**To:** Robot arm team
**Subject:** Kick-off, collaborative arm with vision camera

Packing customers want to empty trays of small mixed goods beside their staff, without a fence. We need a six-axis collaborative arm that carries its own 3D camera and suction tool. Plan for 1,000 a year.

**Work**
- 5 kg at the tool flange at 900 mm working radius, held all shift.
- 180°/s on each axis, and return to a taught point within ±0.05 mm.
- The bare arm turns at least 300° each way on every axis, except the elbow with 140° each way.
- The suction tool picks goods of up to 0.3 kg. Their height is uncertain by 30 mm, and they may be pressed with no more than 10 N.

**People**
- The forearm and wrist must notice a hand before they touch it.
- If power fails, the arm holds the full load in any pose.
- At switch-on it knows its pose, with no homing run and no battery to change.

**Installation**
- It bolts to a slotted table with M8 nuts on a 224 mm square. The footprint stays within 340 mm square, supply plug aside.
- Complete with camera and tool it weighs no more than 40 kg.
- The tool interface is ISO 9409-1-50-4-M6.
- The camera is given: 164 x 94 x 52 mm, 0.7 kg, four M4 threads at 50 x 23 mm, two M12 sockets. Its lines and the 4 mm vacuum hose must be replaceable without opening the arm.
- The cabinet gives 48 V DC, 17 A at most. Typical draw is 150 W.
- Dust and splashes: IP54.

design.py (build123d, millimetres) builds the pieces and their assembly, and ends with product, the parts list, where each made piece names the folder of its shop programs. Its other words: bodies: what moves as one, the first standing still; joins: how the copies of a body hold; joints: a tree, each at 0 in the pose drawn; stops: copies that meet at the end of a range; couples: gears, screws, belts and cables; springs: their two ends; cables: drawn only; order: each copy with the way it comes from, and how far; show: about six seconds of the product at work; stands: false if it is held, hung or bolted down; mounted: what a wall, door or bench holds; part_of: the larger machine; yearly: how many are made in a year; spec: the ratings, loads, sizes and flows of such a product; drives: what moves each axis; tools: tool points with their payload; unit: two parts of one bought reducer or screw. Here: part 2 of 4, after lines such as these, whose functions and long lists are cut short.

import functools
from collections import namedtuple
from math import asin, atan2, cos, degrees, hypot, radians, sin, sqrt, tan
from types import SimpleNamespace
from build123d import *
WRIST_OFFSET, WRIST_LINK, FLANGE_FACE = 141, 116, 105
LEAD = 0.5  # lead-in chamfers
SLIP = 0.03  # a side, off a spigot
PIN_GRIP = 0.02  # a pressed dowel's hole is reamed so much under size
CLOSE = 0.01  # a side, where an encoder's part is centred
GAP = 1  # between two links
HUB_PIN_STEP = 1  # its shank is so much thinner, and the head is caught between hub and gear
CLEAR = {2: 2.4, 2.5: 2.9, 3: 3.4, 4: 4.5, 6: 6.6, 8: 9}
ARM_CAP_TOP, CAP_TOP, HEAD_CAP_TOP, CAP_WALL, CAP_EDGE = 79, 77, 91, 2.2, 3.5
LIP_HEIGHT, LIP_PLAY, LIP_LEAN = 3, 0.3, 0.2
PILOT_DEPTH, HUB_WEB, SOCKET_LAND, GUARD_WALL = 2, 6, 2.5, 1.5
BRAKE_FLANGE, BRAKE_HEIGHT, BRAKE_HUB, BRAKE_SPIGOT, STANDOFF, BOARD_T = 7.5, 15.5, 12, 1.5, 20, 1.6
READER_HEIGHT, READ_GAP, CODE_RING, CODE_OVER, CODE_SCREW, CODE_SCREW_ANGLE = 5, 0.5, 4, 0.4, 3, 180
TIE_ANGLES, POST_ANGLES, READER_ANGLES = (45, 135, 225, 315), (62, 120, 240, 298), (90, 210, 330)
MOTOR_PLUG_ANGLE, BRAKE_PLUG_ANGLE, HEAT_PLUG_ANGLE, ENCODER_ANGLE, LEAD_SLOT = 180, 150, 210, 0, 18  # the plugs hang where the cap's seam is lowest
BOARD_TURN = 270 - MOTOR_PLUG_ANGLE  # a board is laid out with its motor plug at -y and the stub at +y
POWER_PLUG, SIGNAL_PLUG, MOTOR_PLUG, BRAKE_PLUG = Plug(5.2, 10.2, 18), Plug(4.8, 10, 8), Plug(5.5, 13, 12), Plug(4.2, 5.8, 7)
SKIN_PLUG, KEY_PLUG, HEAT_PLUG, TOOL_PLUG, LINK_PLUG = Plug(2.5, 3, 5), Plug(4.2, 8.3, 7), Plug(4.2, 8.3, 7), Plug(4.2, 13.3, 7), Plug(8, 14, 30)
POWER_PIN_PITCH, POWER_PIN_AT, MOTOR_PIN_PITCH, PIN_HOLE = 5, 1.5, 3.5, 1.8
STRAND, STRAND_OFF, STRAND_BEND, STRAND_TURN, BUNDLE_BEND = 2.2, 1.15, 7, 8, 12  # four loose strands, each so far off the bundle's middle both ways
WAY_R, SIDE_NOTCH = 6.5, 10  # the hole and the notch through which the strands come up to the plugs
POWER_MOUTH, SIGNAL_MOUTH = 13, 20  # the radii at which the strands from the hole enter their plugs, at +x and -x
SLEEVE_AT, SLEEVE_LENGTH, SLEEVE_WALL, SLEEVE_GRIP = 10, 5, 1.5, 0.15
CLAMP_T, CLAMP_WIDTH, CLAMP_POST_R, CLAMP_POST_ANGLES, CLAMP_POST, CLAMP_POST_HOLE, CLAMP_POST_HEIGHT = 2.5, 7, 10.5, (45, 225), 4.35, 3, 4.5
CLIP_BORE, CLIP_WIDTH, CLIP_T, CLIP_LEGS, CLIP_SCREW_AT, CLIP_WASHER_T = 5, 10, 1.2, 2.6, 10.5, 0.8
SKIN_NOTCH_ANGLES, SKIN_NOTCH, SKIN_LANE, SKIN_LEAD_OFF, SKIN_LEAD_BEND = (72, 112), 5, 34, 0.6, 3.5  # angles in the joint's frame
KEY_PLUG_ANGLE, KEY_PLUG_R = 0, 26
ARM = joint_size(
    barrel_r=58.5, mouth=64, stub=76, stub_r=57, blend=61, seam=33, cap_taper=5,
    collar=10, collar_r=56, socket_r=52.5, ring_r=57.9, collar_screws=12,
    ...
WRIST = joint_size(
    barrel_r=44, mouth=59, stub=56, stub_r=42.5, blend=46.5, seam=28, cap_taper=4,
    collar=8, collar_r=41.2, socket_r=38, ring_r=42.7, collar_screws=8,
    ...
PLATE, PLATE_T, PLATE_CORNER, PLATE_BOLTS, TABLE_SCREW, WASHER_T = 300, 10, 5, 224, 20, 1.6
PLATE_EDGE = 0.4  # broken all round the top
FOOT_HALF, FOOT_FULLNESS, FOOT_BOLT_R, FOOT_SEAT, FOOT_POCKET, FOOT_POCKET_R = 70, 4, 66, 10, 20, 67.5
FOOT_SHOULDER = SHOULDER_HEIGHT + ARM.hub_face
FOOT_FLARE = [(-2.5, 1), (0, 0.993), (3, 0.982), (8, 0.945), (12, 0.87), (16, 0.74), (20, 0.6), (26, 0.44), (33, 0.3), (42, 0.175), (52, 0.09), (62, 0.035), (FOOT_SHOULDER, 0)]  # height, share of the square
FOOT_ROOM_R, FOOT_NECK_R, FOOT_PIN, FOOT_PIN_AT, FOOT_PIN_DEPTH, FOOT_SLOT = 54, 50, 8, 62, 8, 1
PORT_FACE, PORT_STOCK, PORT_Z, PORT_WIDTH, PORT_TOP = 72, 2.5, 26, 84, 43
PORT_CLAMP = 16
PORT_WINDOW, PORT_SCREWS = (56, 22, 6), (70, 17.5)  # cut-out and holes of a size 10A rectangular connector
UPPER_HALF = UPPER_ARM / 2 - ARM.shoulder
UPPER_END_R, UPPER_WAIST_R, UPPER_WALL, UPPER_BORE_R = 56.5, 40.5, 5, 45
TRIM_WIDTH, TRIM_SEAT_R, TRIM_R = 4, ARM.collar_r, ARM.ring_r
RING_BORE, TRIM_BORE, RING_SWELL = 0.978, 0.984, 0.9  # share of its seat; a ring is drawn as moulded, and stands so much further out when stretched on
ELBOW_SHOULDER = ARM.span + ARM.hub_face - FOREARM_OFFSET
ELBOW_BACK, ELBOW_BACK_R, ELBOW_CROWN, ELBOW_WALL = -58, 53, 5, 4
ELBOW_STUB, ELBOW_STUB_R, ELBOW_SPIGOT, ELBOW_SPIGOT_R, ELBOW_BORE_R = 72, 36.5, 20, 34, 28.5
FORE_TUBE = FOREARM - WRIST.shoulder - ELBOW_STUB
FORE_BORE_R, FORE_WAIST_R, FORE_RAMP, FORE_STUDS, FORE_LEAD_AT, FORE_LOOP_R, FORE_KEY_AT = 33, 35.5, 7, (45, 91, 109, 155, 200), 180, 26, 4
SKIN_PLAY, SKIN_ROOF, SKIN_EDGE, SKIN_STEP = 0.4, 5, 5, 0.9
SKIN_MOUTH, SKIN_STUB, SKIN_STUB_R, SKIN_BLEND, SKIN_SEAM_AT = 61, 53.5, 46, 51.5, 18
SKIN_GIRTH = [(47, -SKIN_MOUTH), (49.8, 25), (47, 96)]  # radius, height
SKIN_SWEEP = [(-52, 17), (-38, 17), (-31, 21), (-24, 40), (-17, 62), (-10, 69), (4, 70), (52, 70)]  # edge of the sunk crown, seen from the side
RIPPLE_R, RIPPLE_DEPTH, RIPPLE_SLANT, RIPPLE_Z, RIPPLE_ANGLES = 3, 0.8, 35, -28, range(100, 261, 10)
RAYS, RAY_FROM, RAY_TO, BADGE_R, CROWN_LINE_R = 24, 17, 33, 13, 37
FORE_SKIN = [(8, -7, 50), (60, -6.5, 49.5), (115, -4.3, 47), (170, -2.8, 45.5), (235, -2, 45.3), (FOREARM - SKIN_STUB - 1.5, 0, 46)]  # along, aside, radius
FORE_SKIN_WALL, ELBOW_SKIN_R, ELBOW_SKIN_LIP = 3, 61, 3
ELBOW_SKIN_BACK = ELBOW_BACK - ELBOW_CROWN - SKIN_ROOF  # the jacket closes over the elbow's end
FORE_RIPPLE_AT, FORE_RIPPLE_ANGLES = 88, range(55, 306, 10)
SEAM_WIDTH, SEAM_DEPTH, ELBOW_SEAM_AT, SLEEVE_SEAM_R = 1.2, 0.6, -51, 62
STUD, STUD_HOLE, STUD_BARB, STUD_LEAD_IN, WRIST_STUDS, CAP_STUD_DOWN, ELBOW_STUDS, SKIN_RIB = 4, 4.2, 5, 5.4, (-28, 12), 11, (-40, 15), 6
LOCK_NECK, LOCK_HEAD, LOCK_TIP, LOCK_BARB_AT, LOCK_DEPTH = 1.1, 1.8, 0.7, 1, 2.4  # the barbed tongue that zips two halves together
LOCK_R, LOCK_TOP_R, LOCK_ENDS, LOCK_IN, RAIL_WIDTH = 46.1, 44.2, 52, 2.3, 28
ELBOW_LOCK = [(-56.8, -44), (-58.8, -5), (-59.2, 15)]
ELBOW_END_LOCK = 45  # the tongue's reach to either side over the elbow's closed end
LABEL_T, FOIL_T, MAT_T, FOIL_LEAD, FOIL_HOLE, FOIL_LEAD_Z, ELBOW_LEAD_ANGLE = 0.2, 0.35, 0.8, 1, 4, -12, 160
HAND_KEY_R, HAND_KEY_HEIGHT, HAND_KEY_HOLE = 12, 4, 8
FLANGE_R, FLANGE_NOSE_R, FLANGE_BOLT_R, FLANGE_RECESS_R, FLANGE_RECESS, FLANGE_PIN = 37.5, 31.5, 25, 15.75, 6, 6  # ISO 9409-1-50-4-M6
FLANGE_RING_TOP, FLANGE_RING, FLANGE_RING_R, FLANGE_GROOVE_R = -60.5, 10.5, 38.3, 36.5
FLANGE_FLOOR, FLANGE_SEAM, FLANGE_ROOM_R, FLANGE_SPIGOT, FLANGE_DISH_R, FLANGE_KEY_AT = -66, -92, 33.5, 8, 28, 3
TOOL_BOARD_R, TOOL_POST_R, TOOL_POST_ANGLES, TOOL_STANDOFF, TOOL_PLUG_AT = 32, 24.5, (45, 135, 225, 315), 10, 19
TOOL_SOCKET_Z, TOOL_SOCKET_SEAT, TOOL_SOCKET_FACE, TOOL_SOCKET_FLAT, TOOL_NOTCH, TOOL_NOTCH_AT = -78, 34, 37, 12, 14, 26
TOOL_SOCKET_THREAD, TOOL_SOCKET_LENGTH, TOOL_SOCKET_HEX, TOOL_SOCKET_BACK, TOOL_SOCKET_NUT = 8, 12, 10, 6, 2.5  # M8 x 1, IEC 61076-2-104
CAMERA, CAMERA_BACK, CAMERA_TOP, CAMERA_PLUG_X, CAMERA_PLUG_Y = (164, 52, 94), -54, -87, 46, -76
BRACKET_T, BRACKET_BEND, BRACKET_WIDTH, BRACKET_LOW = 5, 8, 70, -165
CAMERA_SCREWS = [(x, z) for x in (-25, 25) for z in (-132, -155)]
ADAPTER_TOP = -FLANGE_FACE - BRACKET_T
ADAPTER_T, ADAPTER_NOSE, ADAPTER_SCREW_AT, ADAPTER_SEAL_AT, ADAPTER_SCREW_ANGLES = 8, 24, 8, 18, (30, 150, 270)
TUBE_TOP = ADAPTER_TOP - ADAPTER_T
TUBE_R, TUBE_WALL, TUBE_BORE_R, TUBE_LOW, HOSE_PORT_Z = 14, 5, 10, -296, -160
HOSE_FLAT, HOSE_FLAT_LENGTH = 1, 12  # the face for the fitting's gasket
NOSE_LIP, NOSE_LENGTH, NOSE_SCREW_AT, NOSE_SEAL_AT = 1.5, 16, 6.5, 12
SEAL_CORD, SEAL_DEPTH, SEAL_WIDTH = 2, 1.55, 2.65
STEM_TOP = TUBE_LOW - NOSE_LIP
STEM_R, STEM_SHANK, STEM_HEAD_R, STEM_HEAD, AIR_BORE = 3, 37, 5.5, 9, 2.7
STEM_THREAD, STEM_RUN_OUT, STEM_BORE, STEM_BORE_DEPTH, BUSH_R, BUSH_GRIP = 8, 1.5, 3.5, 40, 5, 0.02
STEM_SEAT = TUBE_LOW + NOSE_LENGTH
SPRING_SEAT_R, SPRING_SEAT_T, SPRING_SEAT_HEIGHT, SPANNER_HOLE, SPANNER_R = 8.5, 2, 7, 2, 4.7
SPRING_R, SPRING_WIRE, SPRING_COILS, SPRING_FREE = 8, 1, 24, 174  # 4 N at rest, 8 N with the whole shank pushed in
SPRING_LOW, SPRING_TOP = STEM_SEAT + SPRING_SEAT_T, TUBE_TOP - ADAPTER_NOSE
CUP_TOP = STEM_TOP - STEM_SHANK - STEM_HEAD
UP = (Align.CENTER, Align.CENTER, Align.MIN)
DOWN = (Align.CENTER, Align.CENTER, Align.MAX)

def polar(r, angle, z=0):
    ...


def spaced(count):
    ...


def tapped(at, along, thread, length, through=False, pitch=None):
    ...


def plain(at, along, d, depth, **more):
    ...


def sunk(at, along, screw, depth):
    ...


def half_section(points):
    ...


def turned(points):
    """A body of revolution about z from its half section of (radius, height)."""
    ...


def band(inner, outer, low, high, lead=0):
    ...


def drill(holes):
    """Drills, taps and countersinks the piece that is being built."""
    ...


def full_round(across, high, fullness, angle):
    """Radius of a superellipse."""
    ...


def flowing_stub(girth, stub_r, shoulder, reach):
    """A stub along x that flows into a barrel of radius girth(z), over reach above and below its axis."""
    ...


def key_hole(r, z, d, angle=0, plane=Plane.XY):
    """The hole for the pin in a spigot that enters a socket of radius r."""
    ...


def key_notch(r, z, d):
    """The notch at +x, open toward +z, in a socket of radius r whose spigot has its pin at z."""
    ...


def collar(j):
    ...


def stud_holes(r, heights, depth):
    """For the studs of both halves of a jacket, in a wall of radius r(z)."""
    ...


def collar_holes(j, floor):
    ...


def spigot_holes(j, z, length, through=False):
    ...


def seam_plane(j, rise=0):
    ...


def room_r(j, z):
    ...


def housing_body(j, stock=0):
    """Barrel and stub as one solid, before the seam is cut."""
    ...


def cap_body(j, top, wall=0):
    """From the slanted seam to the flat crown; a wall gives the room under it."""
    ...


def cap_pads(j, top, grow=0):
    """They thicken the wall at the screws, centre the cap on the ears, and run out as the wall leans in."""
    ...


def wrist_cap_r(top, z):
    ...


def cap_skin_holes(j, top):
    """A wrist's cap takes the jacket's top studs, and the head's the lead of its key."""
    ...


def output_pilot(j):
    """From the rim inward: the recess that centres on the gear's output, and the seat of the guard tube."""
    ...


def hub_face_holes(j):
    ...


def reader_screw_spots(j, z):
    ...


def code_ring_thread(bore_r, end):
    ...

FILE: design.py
def code_ring(bore_r, end, hub):
    """A magnet track on a steel hub. It slides on its shaft, and is locked by its set screw while a gauge sets the reading gap:
    the motor's ring from the brake's top face, the output's on a feeler that lies on the reader."""
    top = end + CODE_OVER
    with BuildPart() as part:
        revolve(half_section(band(bore_r + 1, bore_r + 6, top - CODE_RING, top)), Axis.Z)
        revolve(half_section(band(bore_r, bore_r + 3, top - CODE_RING - hub, top, 0.3)), Axis.Z)
        drill([code_ring_thread(bore_r, end)])
    return part.part


def motor_code_ring(j):
    return code_ring(j.code_r, j.shaft_top, 2.5)


def output_code_ring(j):
    return code_ring(j.neck_r, j.guard_top, 0)


def encoder_reader(j):
    """It reads the motor's ring from above and the output's from below."""
    with BuildPart() as part:
        with BuildSketch(Plane.XY.offset(j.reader_z)):
            Circle(j.reader_r - CLOSE)
            Circle(j.guard_r + 1, mode=Mode.SUBTRACT)
            with Locations(reader_screw_spots(j, 0)):
                Circle(CLEAR[2] / 2, mode=Mode.SUBTRACT)
        extrude(amount=BOARD_T)
        with Locations(Rot(0, 0, ENCODER_ANGLE) * Pos(j.stacking_r, 0, j.reader_z)):  # 1.27 mm header and socket to the servo board, 5.4 when mated
            Box(3, 8, j.board_z - j.reader_z, align=UP)
        with Locations((0, -j.stacking_r, j.reader_z + BOARD_T)):  # Wiegand sensor, which counts the output's turns without power
            Box(13, 4, 3, align=UP)
    return part.part


def lying(plug, mouth_at, heading):
    """The place of a plug that lies on a board, its lead coming in at mouth_at with this heading."""
    along = polar(1, heading)
    return Plane(Vector(mouth_at) + along * plug.length + (0, 0, BOARD_T + plug.height / 2), x_dir=(0, 0, -1), z_dir=-along).location


CENTRE_PLUGS = lying(POWER_PLUG, (POWER_MOUTH, 0), 0), lying(SIGNAL_PLUG, (-SIGNAL_MOUTH, 0), 180)
CLAMP_POST_SPOTS = [polar(CLAMP_POST_R, a) for a in CLAMP_POST_ANGLES]


def plug_places(j):
    """In the board's frame. All but those of motor, brake and thermistors lie on top, under the cap."""
    under = lambda angle: Rot(0, 0, angle + BOARD_TURN) * Plane((j.plug_r, 0, 0), x_dir=(1, 0, 0), z_dir=(0, 0, -1)).location
    x, y = STRAND_OFF + STRAND_BEND + STRAND_TURN, j.side_way - STRAND_TURN
    power, signal = zip(CENTRE_PLUGS, (lying(POWER_PLUG, (x, y), 270), lying(SIGNAL_PLUG, (-x, y), 270)))
    skin = [Rot(0, 0, a + BOARD_TURN) * lying(SKIN_PLUG, (SKIN_LANE, side * (SKIN_LEAD_OFF + SKIN_LEAD_BEND)), 90 * side) for a in SKIN_NOTCH_ANGLES for side in (1, -1)]
    key = Rot(0, 0, KEY_PLUG_ANGLE + BOARD_TURN) * Pos(KEY_PLUG_R, 0, BOARD_T)
    return SimpleNamespace(power=power, signal=signal, motor=under(MOTOR_PLUG_ANGLE), brake=under(BRAKE_PLUG_ANGLE), heat=under(HEAT_PLUG_ANGLE), skin=skin, key=key)


def power_pins(plug):
    return [tuple((plug * Pos(0, side * POWER_PIN_PITCH / 2, POWER_PIN_AT)).position)[:2] for side in (-1, 1)]


def motor_pins(j):
    return [(k * MOTOR_PIN_PITCH, -j.plug_r) for k in (-1, 0, 1)]


def servo_board_outline(j):
    with BuildSketch() as outline:
        Circle(j.board_r)
        Circle(WAY_R, mode=Mode.SUBTRACT)
        with Locations((0, j.side_way + 5)):
            SlotCenterToCenter(10, SIDE_NOTCH, rotation=90, mode=Mode.SUBTRACT)
        for angle in SKIN_NOTCH_ANGLES * (j is WRIST):
            with Locations(Rot(0, 0, angle + BOARD_TURN) * Pos(SKIN_LANE + 5, 0)):
                SlotCenterToCenter(10, SKIN_NOTCH, mode=Mode.SUBTRACT)
    return outline.sketch


def bare_board(outline, posts, pins):
    with BuildPart() as part:
        with BuildSketch():
            add(outline)
            with Locations(posts):
                Circle(1.6, mode=Mode.SUBTRACT)
            with Locations(CLAMP_POST_SPOTS):
                Circle(CLAMP_POST_HOLE / 2, mode=Mode.SUBTRACT)
            with Locations(*pins):
                Circle(PIN_HOLE / 2, mode=Mode.SUBTRACT)
        extrude(amount=BOARD_T)
    return part.part


def servo_board(j):
    pins = [pin for plug in plug_places(j).power for pin in power_pins(plug)] + motor_pins(j)
    return bare_board(servo_board_outline(j), [polar(j.tie_r, a + BOARD_TURN) for a in POST_ANGLES], pins)


def make_arm_servo_board():
    return servo_board(ARM)


def make_wrist_servo_board():
    return servo_board(WRIST)


def board_plug(height, width, length):
    """A keyed header with its latched plug in it; the lead leaves at z = length."""
    # Only the header is soldered; the plug unlatches, and passes guard tube and board on its ready-made lead
    with BuildPart() as part:
        Box(height, width, 0.58 * length, align=UP)
        Box(height - 0.8, width - 2, length, align=UP)
        with Locations((-height / 2, 0, 0.35 * length)):
            Box(2, 2.5, 0.55 * length, align=UP)
    return part.part


def make_skin_plug():
    """A micro-coaxial socket with its angled plug on it; the lead leaves at z = length."""
    with BuildPart() as part:
        Box(SKIN_PLUG.height, SKIN_PLUG.width, SKIN_PLUG.width, align=UP)
        Cylinder(0.9, SKIN_PLUG.length, align=UP)
    return part.part


def make_link_connector():
    """Both halves, latched; the strands leave at z = 0 and z = length."""
    height, width, length = LINK_PLUG
    with BuildPart() as part:
        Box(height, width, 0.6 * length, align=UP)
        Box(height - 1.6, width - 1.6, length, align=UP)
        with Locations((height / 2, 0, 0.4 * length)):
            Box(3, 4, 0.4 * length, align=UP)
    return part.part


def make_strand_sleeve():
    """Silicone tube, drawn oval over a pair of strands, which run along x."""
    with BuildPart() as part:
        with BuildSketch(Plane.YZ):
            SlotCenterToCenter(2 * STRAND_OFF, STRAND + 2 * SLEEVE_WALL)
            SlotCenterToCenter(2 * STRAND_OFF, STRAND - 2 * SLEEVE_GRIP, mode=Mode.SUBTRACT)
        extrude(amount=SLEEVE_LENGTH / 2, both=True)
    return part.part


def clamp_outline():
    with BuildSketch() as outline:
        RectangleRounded(2 * SLEEVE_AT + SLEEVE_LENGTH, CLAMP_WIDTH, 1)
        SlotCenterToCenter(2 * CLAMP_POST_R, CLAMP_POST + 1.2, rotation=CLAMP_POST_ANGLES[0])
        fillet(outline.vertices().sort_by_distance((0, 0, 0))[:4], 1)
    return outline.sketch


def make_strand_clamp():
    """Screwed down on its posts, it squeezes both sleeves from 5.2 to 4.5 against the board, so the joint's twist ends here and not in the contacts."""
    with BuildPart() as part:
        extrude(clamp_outline(), amount=CLAMP_T)
        with Locations(CLAMP_POST_SPOTS):
            Hole(CLEAR[2] / 2)
    return part.part


def make_clamp_post():
    r, spigot = CLAMP_POST / 2, CLAMP_POST_HOLE / 2 - 0.1
    return turned([(1, -1.4), (spigot, -1.4), (spigot, 0), (r, 0), (r, CLAMP_POST_HEIGHT), (1, CLAMP_POST_HEIGHT)])


def make_harness_clip():
    """Closed round the four strands, which need 5.45 and run along y; the screw stands at the origin."""
    loop, end = (-CLIP_SCREW_AT, CLIP_BORE / 2 + CLIP_T), CLIP_WIDTH / 2
    with BuildPart() as part:
        with BuildSketch(Plane.XZ):
            with Locations((end, 0)):
                Rectangle(CLIP_SCREW_AT + end, CLIP_LEGS, align=(Align.MAX, Align.MIN))
            with Locations(loop):
                Circle(CLIP_BORE / 2 + CLIP_T)
                Circle(CLIP_BORE / 2, mode=Mode.SUBTRACT)
            with Locations((end, CLIP_T)):
                Rectangle(CLIP_SCREW_AT + end, CLIP_LEGS - 2 * CLIP_T, align=(Align.MAX, Align.MIN), mode=Mode.SUBTRACT)
        extrude(amount=CLIP_WIDTH / 2, both=True)
        fillet(part.edges().filter_by(Axis.Z).group_by(Axis.X)[-1], 0.4 * CLIP_WIDTH)
        Hole(2.2)
    return part.part


# ================================================================ plate and foot
FOOT_BOLT_SPOTS = [polar(FOOT_BOLT_R, a) for a in spaced(4)]
FOOT_PIN_SPOTS = [Vector(0, y, 0) for y in (-FOOT_PIN_AT, FOOT_PIN_AT)]
PLATE_BOLT_SPOTS = [Vector(x, y, 0) * PLATE_BOLTS / 2 for x in (-1, 1) for y in (-1, 1)]
PORT_SCREW_SPOTS = [(y * PORT_SCREWS[0] / 2, z * PORT_SCREWS[1] / 2) for y in (-1, 1) for z in (-1, 1)]
PLATE_HOLES = [tapped(p + (0, 0, PLATE_T), (0, 0, -1), 8, PLATE_T + 0.5, True) for p in FOOT_BOLT_SPOTS] + [plain(p + (0, 0, PLATE_T), (0, 0, -1), FOOT_PIN - PIN_GRIP, PLATE_T + 0.5, reamed=True) for p in FOOT_PIN_SPOTS]
FOOT_SOLE_HOLES = [plain(p, (0, 0, 1), CLEAR[8], FOOT_SEAT + 1) for p in FOOT_BOLT_SPOTS] + [plain(FOOT_PIN_SPOTS[0], (0, 0, 1), FOOT_PIN + SLIP, FOOT_PIN_DEPTH, reamed=True)]
FOOT_PORT_HOLES = [tapped((-PORT_FACE, y, PORT_Z + z), (1, 0, 0), 3, 7.5) for y, z in PORT_SCREW_SPOTS]


def make_mounting_plate():
    with BuildPart() as part:
        with BuildSketch():
            RectangleRounded(PLATE, PLATE, PLATE_CORNER)
            with Locations(PLATE_BOLT_SPOTS):
                Circle(CLEAR[8] / 2, mode=Mode.SUBTRACT)
        extrude(amount=PLATE_T)
        chamfer(part.faces().sort_by(Axis.Z)[-1].outer_wire().edges(), PLATE_EDGE)
        drill(PLATE_HOLES)
    return part.part


def foot_outline(z, share):
    points = [polar(ARM.stub_r + share * (full_round(FOOT_HALF, FOOT_HALF, FOOT_FULLNESS, a) - ARM.stub_r), a, z) for a in range(0, 360, 9)]
    return Face(Wire([Edge.make_spline(points, periodic=True, parameters=list(range(len(points) + 1)))]))


def port_boss(face):
    with BuildPart() as boss:
        for z in (FOOT_FLARE[0][0], PORT_TOP):
            lean = z * tan(radians(1.5))
            with BuildSketch(Plane.XY.offset(z)), Locations((-face + 20, 0)):
                RectangleRounded(40 - 2 * lean, PORT_WIDTH + 2 - 2 * lean, 3)
        loft(ruled=True)
    return boss.part


def foot_room():
    slope = (FOOT_ROOM_R - FOOT_NECK_R) / FOOT_SHOULDER
    return turned([(0, -10), (FOOT_ROOM_R + 10 * slope, -10), (FOOT_NECK_R - 20 * slope, FOOT_SHOULDER + 20), (0, FOOT_SHOULDER + 20)])


def make_foot():
    with BuildPart() as part:
        loft([foot_outline(*row) for row in FOOT_FLARE])
        add(port_boss(PORT_FACE + PORT_STOCK))
        split(bisect_by=Plane.YZ.offset(-PORT_FACE))
        split(bisect_by=Plane.XY)
        add(foot_room(), mode=Mode.SUBTRACT)
        add(Pos(0, 0, FOOT_SHOULDER) * collar(ARM))
        with BuildSketch(Plane.XY.offset(FOOT_SEAT)), PolarLocations(FOOT_POCKET_R + FOOT_POCKET / 2, 4, 45):  # scallops for the bolts
            SlotCenterToCenter(FOOT_POCKET, FOOT_POCKET)
        extrude(amount=FOOT_SHOULDER, mode=Mode.SUBTRACT)
        with BuildSketch(Plane.YZ.offset(-PORT_FACE)), Locations((0, PORT_Z)):
            RectangleRounded(*PORT_WINDOW)
        extrude(amount=PORT_FACE / 2, mode=Mode.SUBTRACT)
        with BuildSketch(), Locations(FOOT_PIN_SPOTS[1]):  # the second pin only clocks the foot
            SlotCenterToCenter(FOOT_SLOT, FOOT_PIN + 2 * SLIP, rotation=90)
        extrude(amount=FOOT_PIN_DEPTH, mode=Mode.SUBTRACT)
        drill(FOOT_SOLE_HOLES + FOOT_PORT_HOLES + collar_holes(ARM, Plane.XY.offset(FOOT_SHOULDER)))
    return part.part


def make_base_socket():
    """Bulkhead housing with its two locking levers; z leaves the foot."""
    with BuildPart() as part:
        with BuildSketch():
            RectangleRounded(80, 30, 4)
            with Locations(PORT_SCREW_SPOTS):
                Circle(CLEAR[3] / 2, mode=Mode.SUBTRACT)
        extrude(amount=4)
        with BuildSketch():
            RectangleRounded(62, 29, 4)
        extrude(amount=26)
        Box(48, 16, 8, align=DOWN)  # contact insert
        Box(14, 10, PORT_CLAMP, align=DOWN)  # its cable clamp
        with BuildSketch(Plane.XZ) as levers:
            Polygon((30, 14), (34, 14), (42, 26), (50, 40), (50, 68), (44, 72), (40, 68), (40, 42), (33, 25), (30, 25), align=None)
            mirror(about=Plane.YZ)
        extrude(levers.sketch, amount=5.5, both=True)
        with BuildSketch(Plane.XZ) as grips, Locations((-49, 54), (49, 54)):
            Ellipse(9, 20)
        extrude(grips.sketch, amount=9, both=True)
        fillet(part.edges().filter_by(GeomType.ELLIPSE).filter_by(lambda edge: abs(edge.center().Y) > 8), 2.5)
    return part.part


def make_base_plug():
    with BuildPart() as part:
        for z, wide, high in ((0, 62, 30), (34, 62, 36), (58, 34, 32)):
            with BuildSketch(Plane.XY.offset(z)):
                RectangleRounded(wide, high, 5)
        loft(ruled=True)
        with BuildSketch(Plane.XY.offset(58)):
            RegularPolygon(12, 6, major_radius=False)
        extrude(amount=8)
        revolve(half_section([(0, 66), (11, 66), (11, 76), (8, 80), (0, 80)]), Axis.Z)
    return part.part


# ================================================================ upper arm, elbow and forearm
UPPER_NECK = UPPER_HALF - ARM.collar - GAP - TRIM_WIDTH  # where the waisted part ends
UPPER_STEP = UPPER_HALF - ARM.socket - 0.5
UPPER_END = [(UPPER_END_R, UPPER_NECK), (TRIM_SEAT_R, UPPER_NECK), (TRIM_SEAT_R, UPPER_STEP), (ARM.socket_r - SLIP, UPPER_STEP),
             (ARM.socket_r - SLIP, UPPER_HALF - LEAD), (ARM.socket_r - SLIP - LEAD, UPPER_HALF)]
UPPER_KEY_HOLES = [key_hole(ARM.socket_r, end * (UPPER_HALF - ARM.key_pin_at), ARM.dowel) for end in (-1, 1)]
UPPER_HOLES = UPPER_KEY_HOLES + [h for end in (-1, 1) for h in spigot_holes(ARM, end * (UPPER_HALF - ARM.collar_screw_at), ARM.socket_r - UPPER_BORE_R + 0.5, True)]


def waisted(end, waist_r):
    """Half section of a body with two like ends and one hollow arc between them."""
    other = [(r, -z) for r, z in end]
    with BuildSketch(Plane.XZ) as section:
        with BuildLine():
            Polyline(*end, (0, end[-1][1]), (0, other[-1][1]), *other[::-1])
            ThreePointArc(other[0], (waist_r, 0), end[0])
        make_face()
    return section.sketch


def upper_arm_room(reach):
    return waisted([(UPPER_END_R - UPPER_WALL - 3, UPPER_NECK - 14), (UPPER_BORE_R, UPPER_NECK - 2), (UPPER_BORE_R, reach)], UPPER_WAIST_R - UPPER_WALL)


def make_upper_arm_tube():
    with BuildPart() as part:
        revolve(waisted(UPPER_END, UPPER_WAIST_R), Axis.Z)
        revolve(upper_arm_room(UPPER_HALF + 1), Axis.Z, mode=Mode.SUBTRACT)
        drill(UPPER_HOLES)
    return part.part


def elbow_r(z):
    return ELBOW_BACK_R + (ARM.stub_r - ELBOW_BACK_R) * (z - ELBOW_BACK) / (ELBOW_SHOULDER - ELBOW_BACK)


ELBOW_END = Plane((ELBOW_STUB, 0, 0), x_dir=(0, 0, 1), z_dir=(1, 0, 0))  # where the forearm tube stands
ELBOW_KEY_HOLE = key_hole(ELBOW_SPIGOT_R, FORE_KEY_AT, ARM.dowel, plane=ELBOW_END)
ELBOW_LEAD_HOLE = plain(polar(elbow_r(FOIL_LEAD_Z), ELBOW_LEAD_ANGLE, FOIL_LEAD_Z), -polar(1, ELBOW_LEAD_ANGLE), FOIL_HOLE, 6)
ELBOW_STUD_HOLES = stud_holes(elbow_r, ELBOW_STUDS, 6)
ELBOW_HOLES = (collar_holes(ARM, Plane.XY.offset(ELBOW_SHOULDER)) + ELBOW_STUD_HOLES + [ELBOW_KEY_HOLE, ELBOW_LEAD_HOLE]
               + [tapped(ELBOW_END.from_local_coords(polar(ELBOW_SPIGOT_R - SLIP, a, ELBOW_SPIGOT / 2)), ELBOW_END.origin - ELBOW_END.from_local_coords(polar(1, a)), 4, 6.5, True) for a in spaced(8)])


def domed(wall, corner):
    """Half section of a pot with this wall, its bottom crowned and blended into the wall."""
    r, z = wall[0]
    with BuildSketch(Plane.XZ) as section:
        with BuildLine():
            TangentArc((0, z - ELBOW_CROWN), (r, z), tangent=(1, 0))
            Polyline(*wall, (0, wall[-1][1]), (0, z - ELBOW_CROWN))
        make_face()
        fillet(section.vertices().sort_by_distance((r, z))[0], corner)
    return section.sketch


def elbow_body(grow=0):
    with BuildPart() as body:
        revolve(Rot(0, 0, 180) * domed([(ELBOW_BACK_R + grow, ELBOW_BACK - grow), (ARM.stub_r + grow, ELBOW_SHOULDER)], 6 + grow), Axis.Z)
        with Locations(Plane.YZ):
            Cylinder(ELBOW_STUB_R + grow, ELBOW_STUB, align=UP)
        fillet(body.edges().filter_by(GeomType.BSPLINE), 3.5 - grow)
    return body.part


def elbow_room(reach):
    """The elbow's hollow, which runs on by reach past its two mouths."""
    floor, neck = ELBOW_BACK + ELBOW_WALL, ARM.socket_r - SOCKET_LAND
    with BuildPart() as room:
        revolve(domed([(ELBOW_BACK_R - ELBOW_WALL, floor), (elbow_r(ELBOW_SHOULDER - 12) - ELBOW_WALL, ELBOW_SHOULDER - 12), (neck, ELBOW_SHOULDER - 4), (neck, ELBOW_SHOULDER + ARM.socket + reach)], 4), Axis.Z)
        with Locations(Plane.YZ):
            Cylinder(ELBOW_BORE_R, ELBOW_STUB + ELBOW_SPIGOT + reach, align=UP)
    return room.part


def make_elbow():
    r = ELBOW_SPIGOT_R - SLIP
    with BuildPart() as part:
        add(elbow_body())
        add(ELBOW_END * turned([(0, 0), (r, 0), (r, ELBOW_SPIGOT - LEAD), (r - LEAD, ELBOW_SPIGOT), (0, ELBOW_SPIGOT)]))
        add(elbow_room(1), mode=Mode.SUBTRACT)
        add(Pos(0, 0, ELBOW_SHOULDER) * collar(ARM))
        drill(ELBOW_HOLES)
    return part.part


FORE_TUBE_R = WRIST.socket_r - SLIP
FORE_WAIST = [(FORE_TUBE_R, ELBOW_SPIGOT + 2), (FORE_WAIST_R, ELBOW_SPIGOT + 2 + FORE_RAMP), (FORE_WAIST_R, FORE_TUBE - WRIST.socket - 1 - FORE_RAMP), (FORE_TUBE_R, FORE_TUBE - WRIST.socket - 1)]
FORE_OUTLINE = [(ELBOW_SPIGOT_R + LEAD, 0), (FORE_TUBE_R - LEAD, 0), (FORE_TUBE_R, LEAD), *FORE_WAIST, (FORE_TUBE_R, FORE_TUBE - LEAD), (FORE_TUBE_R - LEAD, FORE_TUBE), (FORE_BORE_R + LEAD, FORE_TUBE),
                (FORE_BORE_R, FORE_TUBE - LEAD), (FORE_BORE_R, ELBOW_SPIGOT + 1), (ELBOW_SPIGOT_R, ELBOW_SPIGOT + 1), (ELBOW_SPIGOT_R, LEAD)]
FORE_SCREW_HOLES = [sunk(polar(FORE_TUBE_R, a, ELBOW_SPIGOT / 2), -polar(1, a), 4, 5) for a in spaced(8)]
FORE_STUD_HOLES = stud_holes(lambda z: FORE_WAIST_R, FORE_STUDS, 4)
FORE_KEY_HOLE = key_hole(WRIST.socket_r, FORE_TUBE - WRIST.key_pin_at, WRIST.dowel, 180)
FORE_LEAD_HOLE = plain(polar(FORE_WAIST_R, 180, FORE_LEAD_AT), (1, 0, 0), FOIL_HOLE, 4)
FORE_HOLES = FORE_SCREW_HOLES + spigot_holes(WRIST, FORE_TUBE - WRIST.collar_screw_at, 5.5, True) + FORE_STUD_HOLES + [FORE_KEY_HOLE, FORE_LEAD_HOLE]


def make_forearm_tube():
    with BuildPart() as part:
        revolve(half_section(FORE_OUTLINE), Axis.Z)
        add(Rot(180, 0, 0) * key_notch(ELBOW_SPIGOT_R, -FORE_KEY_AT, ARM.dowel), mode=Mode.SUBTRACT)
        drill(FORE_HOLES)
    return part.part


# ================================================================ sensing skin: two silicone halves round each link
def skin_r(z):
    (a, p), (b, q), (c, s) = SKIN_GIRTH
    return a * (z - q) * (z - s) / (p - q) / (p - s) + b * (z - p) * (z - s) / (q - p) / (q - s) + c * (z - p) * (z - q) / (s - p) / (s - q)


def skin_barrel(top, inset=0, edge=0):
    with BuildPart() as barrel:
        with BuildSketch(Plane.XZ) as section:
            with BuildLine():
                side = ThreePointArc(*[(inset - skin_r(z), z) for z in (-SKIN_MOUTH, 15, top)])
                Polyline(side @ 1, (0, top), (0, -SKIN_MOUTH), side @ 0)
            make_face()
            if edge:
                fillet(section.vertices().group_by(Axis.Y)[-1].sort_by(Axis.X)[0], edge)
        revolve(axis=Axis.Z)
    return barrel.part


def ripples(radius, angles, z):
    """Slanted grooves that run out as the barrel curves away under them."""
    return [Rot(0, 0, a) * Pos(radius + RIPPLE_R - RIPPLE_DEPTH, 0, z) * Rot(-RIPPLE_SLANT, 0, 0) * Pos(0, 0, -25) * Solid.make_cylinder(RIPPLE_R, 50) for a in angles]


def skin_stud(at, side, root, wall_inside):
    """A barbed stud that is pushed through a link's wall along y."""
    stud = turned([(0, root), (STUD / 2, root), (STUD / 2, wall_inside - 0.2), (STUD_BARB / 2, wall_inside - 0.2), (STUD_BARB / 2, wall_inside - 0.8), (1.5, wall_inside - 3), (0, wall_inside - 3)])
    return Plane(at, z_dir=(0, side, 0)) * stud


def along_seam(path, section):
    """A section of (depth toward -y, across) drawn along a path in the plane where the halves meet."""
    with BuildPart() as strip:
        with BuildSketch(Plane(path @ 0, x_dir=(0, -1, 0), z_dir=path % 0)):
            Polygon(*[(a, -b) for a, b in section], *section[::-1], align=None)
        sweep(path=path)
    return strip.part

def seam_lock(path):
    """The left half's barbed tongue, and so the right half's groove."""
    return along_seam(path, [(-0.5, LOCK_NECK / 2), (LOCK_BARB_AT, LOCK_NECK / 2), (LOCK_BARB_AT, LOCK_HEAD / 2), (LOCK_BARB_AT + 0.4, LOCK_HEAD / 2), (LOCK_DEPTH, LOCK_TIP / 2)])


@functools.cache
def wrist_skin_body(cap_top):
    top = cap_top + SKIN_ROOF
    with BuildPart() as seam:
        with Locations((SKIN_SEAM_AT, 0, 0)):
            Box(SEAM_WIDTH, 120, 2 * SKIN_BLEND + 4)
        add([skin_barrel(top, SEAM_DEPTH), flowing_stub(lambda z: skin_r(z) - SEAM_DEPTH, SKIN_STUB_R - SEAM_DEPTH, SKIN_STUB, SKIN_BLEND - SEAM_DEPTH)], mode=Mode.SUBTRACT)
    with BuildPart() as body:
        add(skin_barrel(top))
        with BuildSketch(Plane.XZ):  # the crown lies a step below the flanks
            with BuildLine():
                sweep_line = FilletPolyline(*SKIN_SWEEP, radius=10)
                Polyline(sweep_line @ 1, (SKIN_SWEEP[-1][0], top + 1), (SKIN_SWEEP[0][0], top + 1), sweep_line @ 0)
            make_face()
        extrude(amount=60, both=True, mode=Mode.SUBTRACT)
        add(skin_barrel(top, SKIN_STEP, SKIN_EDGE))
        add(flowing_stub(skin_r, SKIN_STUB_R, SKIN_STUB, SKIN_BLEND))
        add(seam.part, mode=Mode.SUBTRACT)
        add(ripples(skin_r(RIPPLE_Z), RIPPLE_ANGLES, RIPPLE_Z), mode=Mode.SUBTRACT)
        revolve(half_section(band(skin_r(-SKIN_MOUTH) - 0.2, 55, -SKIN_MOUTH + 5, -SKIN_MOUTH + 6)), Axis.Z, mode=Mode.SUBTRACT)  # cuff line
        with BuildSketch(Plane.XY.offset(top)):  # rim line, badge field and rays on the end face
            Circle(CROWN_LINE_R + SEAM_WIDTH)
            Circle(CROWN_LINE_R, mode=Mode.SUBTRACT)
            Circle(BADGE_R)
            with PolarLocations((RAY_FROM + RAY_TO) / 2, RAYS, 180 / RAYS):
                Rectangle(RAY_TO - RAY_FROM, 1.8)
        extrude(amount=-0.5, mode=Mode.SUBTRACT)
    return body.part


@functools.cache
def wrist_skin_room(cap_top):
    r, top = WRIST.barrel_r + SKIN_PLAY, cap_top + SKIN_PLAY
    with BuildPart() as room:
        add(Rot(0, 0, 180) * turned([(0, -SKIN_MOUTH - 5), (r, -SKIN_MOUTH - 5), (r, top - 20), (r - 2, top - 3), (r - 5, top), (0, top)]))
        add(flowing_stub(lambda z: r, WRIST.ring_r + SKIN_PLAY, WRIST.shoulder + SKIN_PLAY, WRIST.blend + 1))
        with Locations(Plane.YZ.offset(WRIST.shoulder)):
            Cylinder(WRIST.ring_r + RING_SWELL, 12, align=UP)
        if cap_top == HEAD_CAP_TOP:  # window for the key
            Cylinder(HAND_KEY_R + SKIN_PLAY, top + 10, align=UP)
    return room.part


def wrist_skin_studs(cap_top, side):
    high = cap_top - CAP_STUD_DOWN
    walls = [(z, room_r(WRIST, z)) for z in WRIST_STUDS] + [(high, wrist_cap_r(cap_top, high) - CAP_WALL - 0.5)]
    return [skin_stud((0, 0, z), side, WRIST.barrel_r + 2, inside) for z, inside in walls]


def wrist_skin_locks(cap_top):
    """Up the back, over the crown and down to the stub."""
    knee, crown = cap_top - 20, cap_top + SKIN_ROOF / 2
    with BuildLine(Plane.XZ) as path:
        FilletPolyline((-LOCK_R, -LOCK_ENDS), (-LOCK_R, knee), (-LOCK_TOP_R, crown), (LOCK_TOP_R, crown), (LOCK_R, knee), (LOCK_R, LOCK_ENDS), radius=6)
    with BuildPart() as lock:
        add(seam_lock(path.wire()))
        if cap_top == HEAD_CAP_TOP:
            Cylinder(BADGE_R + 1, crown + 5, align=UP, mode=Mode.SUBTRACT)
    return lock.solids()


def wrist_skin(cap_top, side):
    return wrist_skin_body(cap_top), wrist_skin_room(cap_top), wrist_skin_studs(cap_top, side), wrist_skin_locks(cap_top), side


def forearm_sleeve(inset, past=0):
    with BuildPart() as sleeve:
        for along, aside, r in FORE_SKIN:
            with BuildSketch(Plane((along + past * (along == FORE_SKIN[-1][0]), 0, aside), x_dir=(0, 0, 1), z_dir=(1, 0, 0))):
                Circle(r - inset)
        loft()
    return sleeve.part


@functools.cache
def forearm_skin_body():
    back, lip = ELBOW_SKIN_BACK, ELBOW_SHOULDER + ELBOW_SKIN_LIP
    aside, r = [(a + b) / 2 for a, b in zip(FORE_SKIN[1][1:], FORE_SKIN[2][1:])]
    with BuildPart() as seam:  # where the sleeve leaves the elbow's drum
        revolve(Rot(0, 0, -80) * half_section(band(SLEEVE_SEAM_R, SLEEVE_SEAM_R + SEAM_WIDTH, back, lip + 5)), Axis.Z, 160)
        add(forearm_sleeve(SEAM_DEPTH), mode=Mode.SUBTRACT)
    with BuildPart() as body:
        with BuildSketch(Plane.XZ) as section:
            with BuildLine():
                side = ThreePointArc((2.5 - ELBOW_SKIN_R, back), (-ELBOW_SKIN_R, 0), (0.8 - ELBOW_SKIN_R, lip))
                Polyline(side @ 1, (0, lip), (0, back), side @ 0)
            make_face()
            fillet(section.vertices().group_by(Axis.Y)[0].sort_by(Axis.X)[0], SKIN_EDGE)
        revolve(axis=Axis.Z)
        revolve(half_section(band(ELBOW_SKIN_R - 2.2, ELBOW_SKIN_R, ELBOW_SEAM_AT, ELBOW_SEAM_AT + SEAM_WIDTH)), Axis.Z, mode=Mode.SUBTRACT)  # cuff line
        add(forearm_sleeve(0))
        add(seam.part, mode=Mode.SUBTRACT)
        add([Plane((FORE_RIPPLE_AT, 0, aside), x_dir=(0, 0, 1), z_dir=(1, 0, 0)) * groove for groove in ripples(r, FORE_RIPPLE_ANGLES, 0)], mode=Mode.SUBTRACT)
    return body.part


def forearm_seam(flank):
    """The seam on one flank of the sleeve, within its wall."""
    line = Edge.make_spline([Vector(along, 0, aside + flank * (r - LOCK_IN)) for along, aside, r in FORE_SKIN])
    return line.trim(0.2, 0.96)


@functools.cache
def forearm_skin_room():
    floor, cuff = ELBOW_BACK - MAT_T - SKIN_PLAY, ARM.ring_r + RING_SWELL
    with BuildPart() as room:
        add(forearm_sleeve(FORE_SKIN_WALL, 5))
        for flank in (-1, 1):  # flats that thicken the wall for the tongue
            add(along_seam(forearm_seam(flank), [(-RAIL_WIDTH / 2, LOCK_IN - 0.2), (RAIL_WIDTH / 2, LOCK_IN - 0.2)]), mode=Mode.SUBTRACT)
        for z in FORE_STUDS:  # ribs that seat on the tube's electrode, two of them under the strap
            add(ELBOW_END * turned(band(FORE_WAIST_R + MAT_T + 0.1, 55, z - SKIN_RIB / 2, z + SKIN_RIB / 2)), mode=Mode.SUBTRACT)
        add(ELBOW_END * turned(band(0, WRIST.ring_r + RING_SWELL, FORE_TUBE - WRIST.collar - 2, FORE_TUBE + 5)))
        revolve(Rot(0, 0, 180) * domed([(ELBOW_BACK_R + 1, floor), (cuff, ELBOW_SHOULDER - 1), (cuff, ELBOW_SHOULDER + 10)], 6), Axis.Z)
    return room.part


# The jacket's elbow cuff and wrist cuff: middle, way out, radius
FORE_SKIN_OPENINGS = [((0, 0, ELBOW_SHOULDER + ELBOW_SKIN_LIP), (0, 0, 1), ARM.ring_r + RING_SWELL),
                      ((FORE_SKIN[-1][0], 0, 0), (1, 0, 0), WRIST.ring_r + RING_SWELL)]


def forearm_skin_studs(side):
    studs = [skin_stud((ELBOW_STUB + z, 0, 0), side, FORE_WAIST_R + 2, FORE_BORE_R) for z in FORE_STUDS]
    return studs + [skin_stud((0, 0, z), side, elbow_r(z) + 3, elbow_r(z) - ELBOW_WALL - 0.1) for z in ELBOW_STUDS]


def forearm_skin(side):
    crown = ELBOW_SKIN_BACK + (SKIN_ROOF - SKIN_PLAY - MAT_T) / 2
    paths = [forearm_seam(flank).trim(0.01, 0.99) for flank in (-1, 1)] + [Edge.make_three_point_arc(*[(x, 0, z) for x, z in ELBOW_LOCK])]
    paths.append(Edge.make_line((-ELBOW_END_LOCK, 0, crown), (ELBOW_END_LOCK, 0, crown)))
    return forearm_skin_body(), forearm_skin_room(), forearm_skin_studs(side), [seam_lock(path) for path in paths], side


def skin_half(body, room, studs, locks, side):
    # The halves meet in the plane of the link's two axes
    with BuildPart() as part:
        add(body)
        add(room, mode=Mode.SUBTRACT)
        split(bisect_by=Plane((0, 0, 0), z_dir=(0, side, 0)))
        add(studs)
        add(locks, mode=Mode.ADD if side > 0 else Mode.SUBTRACT)
    return part.part


def make_wrist_skin_left():
    return skin_half(*wrist_skin(CAP_TOP, 1))


def make_wrist_skin_right():
    return skin_half(*wrist_skin(CAP_TOP, -1))


def make_head_skin_left():
    return skin_half(*wrist_skin(HEAD_CAP_TOP, 1))


def make_head_skin_right():
    return skin_half(*wrist_skin(HEAD_CAP_TOP, -1))


def make_forearm_skin_left():
    return skin_half(*forearm_skin(1))


def make_forearm_skin_right():
    return skin_half(*forearm_skin(-1))


def patch(r, thick, low, high, spread):
    """A thin self-adhesive piece on a barrel, centred on +x."""
    with BuildPart() as part:
        revolve(Rot(0, 0, -spread / 2) * half_section(band(r, r + thick, low, high)), Axis.Z, spread)
    return part.part


def stud_gaps(studs):
    """Holes in an electrode for the jacket's studs."""
    return [plain(h.at - h.along * 2, h.along, STUD_LEAD_IN + 1, 4) for h in studs]


def wrap(section, spread, studs):
    """An electrode round a link, open toward +x"""
    with BuildPart() as part:
        revolve(Rot(0, 0, 180 - spread / 2) * half_section(section), Axis.Z, spread)
        drill(stud_gaps(studs))
    return part.part


def make_forearm_electrode():
    return wrap(band(FORE_WAIST_R, FORE_WAIST_R + MAT_T, FORE_WAIST[1][1] + 1, FORE_WAIST[2][1] - 1), 356, FORE_STUD_HOLES)


def make_elbow_electrode():
    """Over the drum, its closed end and its neck; a slit along the neck lets it be wound on."""
    with BuildPart() as part:
        add(elbow_body(MAT_T))
        split(bisect_by=Plane.YZ.offset(ELBOW_STUB - LEAD), keep=Keep.BOTTOM)
        with Locations((0, 0, ELBOW_SHOULDER - 8)):  # the drum's rim stays free for the zero tab
            Cylinder(ARM.stub_r + 2, 20, align=UP, mode=Mode.SUBTRACT)
        add(elbow_body(), mode=Mode.SUBTRACT)
        Box(ELBOW_STUB + 1, 1, ELBOW_SHOULDER, align=(Align.MIN, Align.CENTER, Align.MIN), mode=Mode.SUBTRACT)
        drill(stud_gaps(ELBOW_STUD_HOLES))
    return part.part


def make_wrist_electrode():
    """Round the barrel and on round its stub; a slit toward +x lets it be wound on."""
    r, low = WRIST.barrel_r + FOIL_T, 8 - WRIST.mouth
    with BuildPart() as part:
        with Locations((0, 0, low)):
            Cylinder(r, CAP_TOP - low, align=UP, rotation=(0, 0, 180))
        add(flowing_stub(lambda z: r, WRIST.stub_r + FOIL_T, WRIST.shoulder - LEAD, WRIST.blend + FOIL_T))
        split(bisect_by=seam_plane(WRIST, -1), keep=Keep.BOTTOM)
        add(housing_body(WRIST), mode=Mode.SUBTRACT)
        Box(60, 1, 120, align=(Align.MIN, Align.CENTER, Align.CENTER), mode=Mode.SUBTRACT)
        with Locations((WRIST.shoulder, -WRIST.stub_r, 0)):  # the stub's zero tab lies in this notch
            Box(2 * (TAB_HEIGHT + 1), 6, 14, mode=Mode.SUBTRACT)
        drill(stud_gaps(stud_holes(lambda z: WRIST.barrel_r, WRIST_STUDS, 0)))
    return part.part


def cap_electrode(top):
    with BuildPart() as part:
        add(cap_body(WRIST, top, CAP_WALL))
        add(cap_body(WRIST, top, CAP_WALL + FOIL_T), mode=Mode.SUBTRACT)
        split(bisect_by=seam_plane(WRIST, LIP_HEIGHT + 5))
        add(cap_pads(WRIST, top, LEAD), mode=Mode.SUBTRACT)
        drill([plain(h.at, h.along, h.d + 4, 5) for h in cap_skin_holes(WRIST, top)])
    return part.part


def make_hand_key():
    """Held down, it lets the arm be led by hand; its rim is the status light."""
    r, top = HAND_KEY_R, HAND_KEY_HEIGHT
    return turned([(0, 0), (r, 0), (r, top - 1), (r - 3, top - 1), (r - 4, top), (0, top)])


# ================================================================ flange, camera and suction tool
FLANGE_TOP = -WRIST.mouth + PILOT_DEPTH
FLANGE_SPIGOT_R, FLANGE_SPIGOT_TOP, FLANGE_SCREW_Z = FLANGE_ROOM_R - SLIP, FLANGE_SEAM + FLANGE_SPIGOT, FLANGE_SEAM + FLANGE_SPIGOT / 2
FLANGE_BODY_OUTLINE = [(FLANGE_ROOM_R + LEAD, FLANGE_SEAM), (FLANGE_R - 0.3, FLANGE_SEAM), (FLANGE_R, FLANGE_SEAM + 0.3), (FLANGE_R, FLANGE_TOP - LEAD), (FLANGE_R - LEAD, FLANGE_TOP),
                       *output_pilot(WRIST), (WRIST.guard_r - GUARD_WALL, FLANGE_FLOOR), (FLANGE_ROOM_R, FLANGE_FLOOR), (FLANGE_ROOM_R, FLANGE_SEAM + LEAD)]
FLANGE_OUTLINE = [(FLANGE_RECESS_R + LEAD, -FLANGE_FACE), (FLANGE_NOSE_R - LEAD, -FLANGE_FACE), (FLANGE_NOSE_R, -FLANGE_FACE + LEAD), (FLANGE_NOSE_R, FLANGE_SEAM - 6), (FLANGE_R, FLANGE_SEAM - 1),
                  (FLANGE_R, FLANGE_SEAM), (FLANGE_SPIGOT_R, FLANGE_SEAM), (FLANGE_SPIGOT_R, FLANGE_SPIGOT_TOP - LEAD), (FLANGE_SPIGOT_R - LEAD, FLANGE_SPIGOT_TOP),
                  (FLANGE_DISH_R, FLANGE_SPIGOT_TOP), (FLANGE_DISH_R, FLANGE_SEAM + 1), (0, FLANGE_SEAM + 1),
                  (0, -FLANGE_FACE + FLANGE_RECESS), (FLANGE_RECESS_R, -FLANGE_FACE + FLANGE_RECESS), (FLANGE_RECESS_R, -FLANGE_FACE + LEAD)]
TOOL_BOLT_SPOTS = [polar(FLANGE_BOLT_R, a) for a in spaced(4)]
TOOL_PIN_SPOT = polar(FLANGE_BOLT_R, 0)
FLANGE_FACE_HOLES = [tapped(p - (0, 0, FLANGE_FACE), (0, 0, 1), 6, 8.5) for p in TOOL_BOLT_SPOTS] + [plain(TOOL_PIN_SPOT - (0, 0, FLANGE_FACE), (0, 0, 1), FLANGE_PIN, 7, reamed=True)]
FLANGE_KEY_HOLE = key_hole(FLANGE_ROOM_R, FLANGE_SEAM + FLANGE_KEY_AT, WRIST.dowel)
FLANGE_SPIGOT_HOLES = [FLANGE_KEY_HOLE] + [tapped(polar(FLANGE_SPIGOT_R, a, FLANGE_SCREW_Z), -polar(1, a), 3, 6, True) for a in spaced(WRIST.collar_screws)]
FLANGE_SCREW_HOLES = [sunk(polar(FLANGE_R, a, FLANGE_SCREW_Z), -polar(1, a), 3, 5) for a in spaced(WRIST.collar_screws)]
FLANGE_POST_HOLES = [tapped(polar(TOOL_POST_R, a, FLANGE_FLOOR), (0, 0, 1), 3, 7.5, True) for a in TOOL_POST_ANGLES]
FLANGE_SOCKET_HOLE = plain((0, TOOL_SOCKET_FACE, TOOL_SOCKET_Z), (0, -1, 0), TOOL_SOCKET_THREAD + 0.2, TOOL_SOCKET_FACE - TOOL_SOCKET_SEAT + 1)
FLANGE_BODY_HOLES = [h._replace(depth=h.depth + 1) for h in hub_face_holes(WRIST)] + FLANGE_POST_HOLES + FLANGE_SCREW_HOLES + [FLANGE_SOCKET_HOLE]


def make_flange_body():
    with BuildPart() as part:
        revolve(half_section(FLANGE_BODY_OUTLINE), Axis.Z)
        revolve(half_section(band(FLANGE_GROOVE_R, FLANGE_R + 1, FLANGE_RING_TOP - FLANGE_RING, FLANGE_RING_TOP)), Axis.Z, mode=Mode.SUBTRACT)
        add(Pos(0, 0, FLANGE_SEAM) * Rot(180, 0, 0) * key_notch(FLANGE_ROOM_R, -FLANGE_KEY_AT, WRIST.dowel), mode=Mode.SUBTRACT)
        with BuildSketch(Plane.XY.offset(FLANGE_SEAM)), Locations((0, TOOL_SOCKET_SEAT - 3)):  # flats for the socket's seal inside and its nut outside
            SlotCenterToCenter(TOOL_SOCKET_FLAT, 6)
        extrude(amount=TOOL_SOCKET_Z + TOOL_SOCKET_FLAT / 2 - FLANGE_SEAM, mode=Mode.SUBTRACT)
        with Locations(FLANGE_SOCKET_HOLE.at):
            Box(FLANGE_R, 2, TOOL_SOCKET_FLAT, align=(Align.CENTER, Align.MIN, Align.CENTER), mode=Mode.SUBTRACT)
        drill(FLANGE_BODY_HOLES)
    return part.part


def make_tool_flange():
    with BuildPart() as part:
        revolve(half_section(FLANGE_OUTLINE), Axis.Z)
        drill(FLANGE_FACE_HOLES + FLANGE_SPIGOT_HOLES)
    return part.part


def tool_board_outline():
    with BuildSketch() as outline:
        Circle(TOOL_BOARD_R)
        Circle(WAY_R, mode=Mode.SUBTRACT)
        with Locations((0, -TOOL_NOTCH_AT - 5)):  # it passes the tool socket and its lead
            SlotCenterToCenter(10, TOOL_NOTCH, rotation=90, mode=Mode.SUBTRACT)
    return outline.sketch


TOOL_POST_SPOTS = [polar(TOOL_POST_R, a) for a in TOOL_POST_ANGLES]
TOOL_BOARD_PLUGS = (*CENTRE_PLUGS, lying(TOOL_PLUG, (0, TOOL_PLUG_AT), 0))


def make_tool_board():
    return bare_board(tool_board_outline(), TOOL_POST_SPOTS, power_pins(TOOL_BOARD_PLUGS[0]))


BRACKET_HOLES = [(Vector(0, 0), 2 * FLANGE_RECESS_R + 0.3), (TOOL_PIN_SPOT, FLANGE_PIN + 0.3), *[(p, CLEAR[6]) for p in TOOL_BOLT_SPOTS]]


def make_camera_bracket():
    top, half = -FLANGE_FACE, BRACKET_WIDTH / 2
    with BuildPart() as part:
        with BuildSketch(Plane.YZ) as side:
            Polygon((0, top), (CAMERA_BACK, top), (CAMERA_BACK, BRACKET_LOW), (CAMERA_BACK + BRACKET_T, BRACKET_LOW), (CAMERA_BACK + BRACKET_T, ADAPTER_TOP), (0, ADAPTER_TOP), align=None)
            fillet(side.vertices().sort_by_distance((CAMERA_BACK + BRACKET_T, ADAPTER_TOP))[0], BRACKET_BEND)
            fillet(side.vertices().sort_by_distance((CAMERA_BACK, top))[0], BRACKET_BEND + BRACKET_T)
        extrude(amount=half, both=True)
        with Locations((0, 0, top)):
            Cylinder(half, BRACKET_T, align=DOWN)
        drill([plain(p + (0, 0, top), (0, 0, -1), d, BRACKET_T) for p, d in BRACKET_HOLES] + [plain((x, CAMERA_BACK, z), (0, 1, 0), CLEAR[4], BRACKET_T) for x, z in CAMERA_SCREWS])
    return part.part


TUBE_SPIGOT_R = TUBE_BORE_R - SLIP
ADAPTER_PILOT_R, ADAPTER_PILOT_TOP = FLANGE_RECESS_R - SLIP, -FLANGE_FACE + FLANGE_RECESS - 1
ADAPTER_OUTLINE = [(0, TUBE_TOP - ADAPTER_NOSE), (TUBE_SPIGOT_R - 1, TUBE_TOP - ADAPTER_NOSE), (TUBE_SPIGOT_R, TUBE_TOP - ADAPTER_NOSE + 1), (TUBE_SPIGOT_R, TUBE_TOP),
                   (FLANGE_NOSE_R - LEAD, TUBE_TOP), (FLANGE_NOSE_R, TUBE_TOP + LEAD), (FLANGE_NOSE_R, ADAPTER_TOP - LEAD), (FLANGE_NOSE_R - LEAD, ADAPTER_TOP),
                   (ADAPTER_PILOT_R, ADAPTER_TOP), (ADAPTER_PILOT_R, ADAPTER_PILOT_TOP - LEAD), (ADAPTER_PILOT_R - LEAD, ADAPTER_PILOT_TOP), (0, ADAPTER_PILOT_TOP)]
ADAPTER_HOLES = ([plain(p + (0, 0, ADAPTER_TOP), (0, 0, -1), CLEAR[6], ADAPTER_T + 0.5) for p in TOOL_BOLT_SPOTS] + [plain(TOOL_PIN_SPOT + (0, 0, ADAPTER_TOP), (0, 0, -1), FLANGE_PIN - HUB_PIN_STEP - PIN_GRIP, ADAPTER_T + 0.5, reamed=True)]
                 + [tapped(polar(TUBE_SPIGOT_R, a, TUBE_TOP - ADAPTER_SCREW_AT), -polar(1, a), 3, 5.5) for a in ADAPTER_SCREW_ANGLES])
TUBE_OUTLINE = [(TUBE_BORE_R + 0.6, TUBE_LOW), (TUBE_R - 0.3, TUBE_LOW), (TUBE_R, TUBE_LOW + 0.3), (TUBE_R, TUBE_TOP - 0.3), (TUBE_R - 0.3, TUBE_TOP), (TUBE_BORE_R + 0.6, TUBE_TOP), (TUBE_BORE_R, TUBE_TOP - 1.5),
                (TUBE_BORE_R, TUBE_TOP - ADAPTER_NOSE - 1), (TUBE_R - TUBE_WALL, TUBE_TOP - ADAPTER_NOSE - 2), (TUBE_R - TUBE_WALL, TUBE_LOW + NOSE_LENGTH + 2), (TUBE_BORE_R, TUBE_LOW + NOSE_LENGTH + 1), (TUBE_BORE_R, TUBE_LOW + 1.5)]
TUBE_SCREW_HOLES = [sunk(polar(TUBE_R, a, z), -polar(1, a), 3, 5) for a, z in [*[(a, TUBE_TOP - ADAPTER_SCREW_AT) for a in ADAPTER_SCREW_ANGLES], (270, TUBE_LOW + NOSE_SCREW_AT), (90, TUBE_LOW + NOSE_SCREW_AT)]]
TUBE_HOLES = TUBE_SCREW_HOLES + [tapped(polar(TUBE_R - HOSE_FLAT, 90, HOSE_PORT_Z), (0, -1, 0), 5, TUBE_WALL, True)]
NOSE_OUTLINE = [(STEM_R + 0.25, STEM_TOP), (TUBE_R - 0.3, STEM_TOP), (TUBE_R, STEM_TOP + 0.3), (TUBE_R, TUBE_LOW), (TUBE_SPIGOT_R, TUBE_LOW), (TUBE_SPIGOT_R, STEM_SEAT - 1), (TUBE_SPIGOT_R - 1, STEM_SEAT),
                (BUSH_R + LEAD, STEM_SEAT), (BUSH_R, STEM_SEAT - LEAD), (BUSH_R, TUBE_LOW), (STEM_R + 0.25, TUBE_LOW)]
NOSE_HOLES = [tapped(polar(TUBE_SPIGOT_R, a, TUBE_LOW + NOSE_SCREW_AT), -polar(1, a), 3, 5.5, True) for a in (90, 270)]
STEM_OUTLINE = [(0, CUP_TOP), (STEM_HEAD_R - LEAD, CUP_TOP), (STEM_HEAD_R, CUP_TOP + LEAD), (STEM_HEAD_R, CUP_TOP + STEM_HEAD - 1), (STEM_HEAD_R - 1, CUP_TOP + STEM_HEAD), (STEM_R - SLIP, CUP_TOP + STEM_HEAD),
                (STEM_R - SLIP, STEM_SEAT), (2, STEM_SEAT), (2, STEM_SEAT + STEM_RUN_OUT), (2.5, STEM_SEAT + STEM_RUN_OUT), (2.5, STEM_SEAT + STEM_THREAD - LEAD), (2.5 - LEAD, STEM_SEAT + STEM_THREAD), (0, STEM_SEAT + STEM_THREAD)]
SPRING_PILOT_R, SPRING_SEAT_TOP = SPRING_R - SPRING_WIRE - 0.2, STEM_SEAT + SPRING_SEAT_HEIGHT
SPRING_SEAT_OUTLINE = [(0, STEM_SEAT), (SPRING_SEAT_R, STEM_SEAT), (SPRING_SEAT_R, SPRING_LOW), (SPRING_PILOT_R, SPRING_LOW), (SPRING_PILOT_R, SPRING_SEAT_TOP - LEAD), (SPRING_PILOT_R - LEAD, SPRING_SEAT_TOP), (0, SPRING_SEAT_TOP)]
SPRING_SEAT_THREAD = tapped((0, 0, SPRING_SEAT_TOP), (0, 0, -1), 5, SPRING_SEAT_HEIGHT + 0.5, True)
SPANNER_HOLES = [plain(polar(SPANNER_R, a, SPRING_SEAT_TOP), (0, 0, -1), SPANNER_HOLE, SPRING_SEAT_HEIGHT + 0.5) for a in (0, 180)]
STEM_SOCKET = tapped((0, 0, CUP_TOP), (0, 0, 1), 5, 5.8)


def seal_groove(z):
    return half_section(band(TUBE_SPIGOT_R - SEAL_DEPTH, TUBE_R, z - SEAL_WIDTH / 2, z + SEAL_WIDTH / 2))


def make_tool_adapter():
    with BuildPart() as part:
        revolve(half_section(ADAPTER_OUTLINE), Axis.Z)
        revolve(seal_groove(TUBE_TOP - ADAPTER_SEAL_AT), Axis.Z, mode=Mode.SUBTRACT)
        drill(ADAPTER_HOLES)
    return part.part


def make_tool_tube():
    with BuildPart() as part:
        revolve(half_section(TUBE_OUTLINE), Axis.Z)
        with Locations((0, TUBE_R, HOSE_PORT_Z)):
            Box(2 * TUBE_R, 2 * HOSE_FLAT, HOSE_FLAT_LENGTH, mode=Mode.SUBTRACT)
        drill(TUBE_HOLES)
    return part.part


def make_nose_plug():
    with BuildPart() as part:
        revolve(half_section(NOSE_OUTLINE), Axis.Z)
        revolve(seal_groove(TUBE_LOW + NOSE_SEAL_AT), Axis.Z, mode=Mode.SUBTRACT)
        drill(NOSE_HOLES)
    return part.part


def make_suction_stem():
    with BuildPart() as part:
        revolve(half_section(STEM_OUTLINE), Axis.Z)
        drill([STEM_SOCKET])
        drill([plain((0, 0, CUP_TOP), (0, 0, 1), STEM_BORE, STEM_BORE_DEPTH)])
        drill([plain((0, 0, CUP_TOP), (0, 0, 1), AIR_BORE, STEM_SEAT + STEM_THREAD - CUP_TOP)])
    return part.part
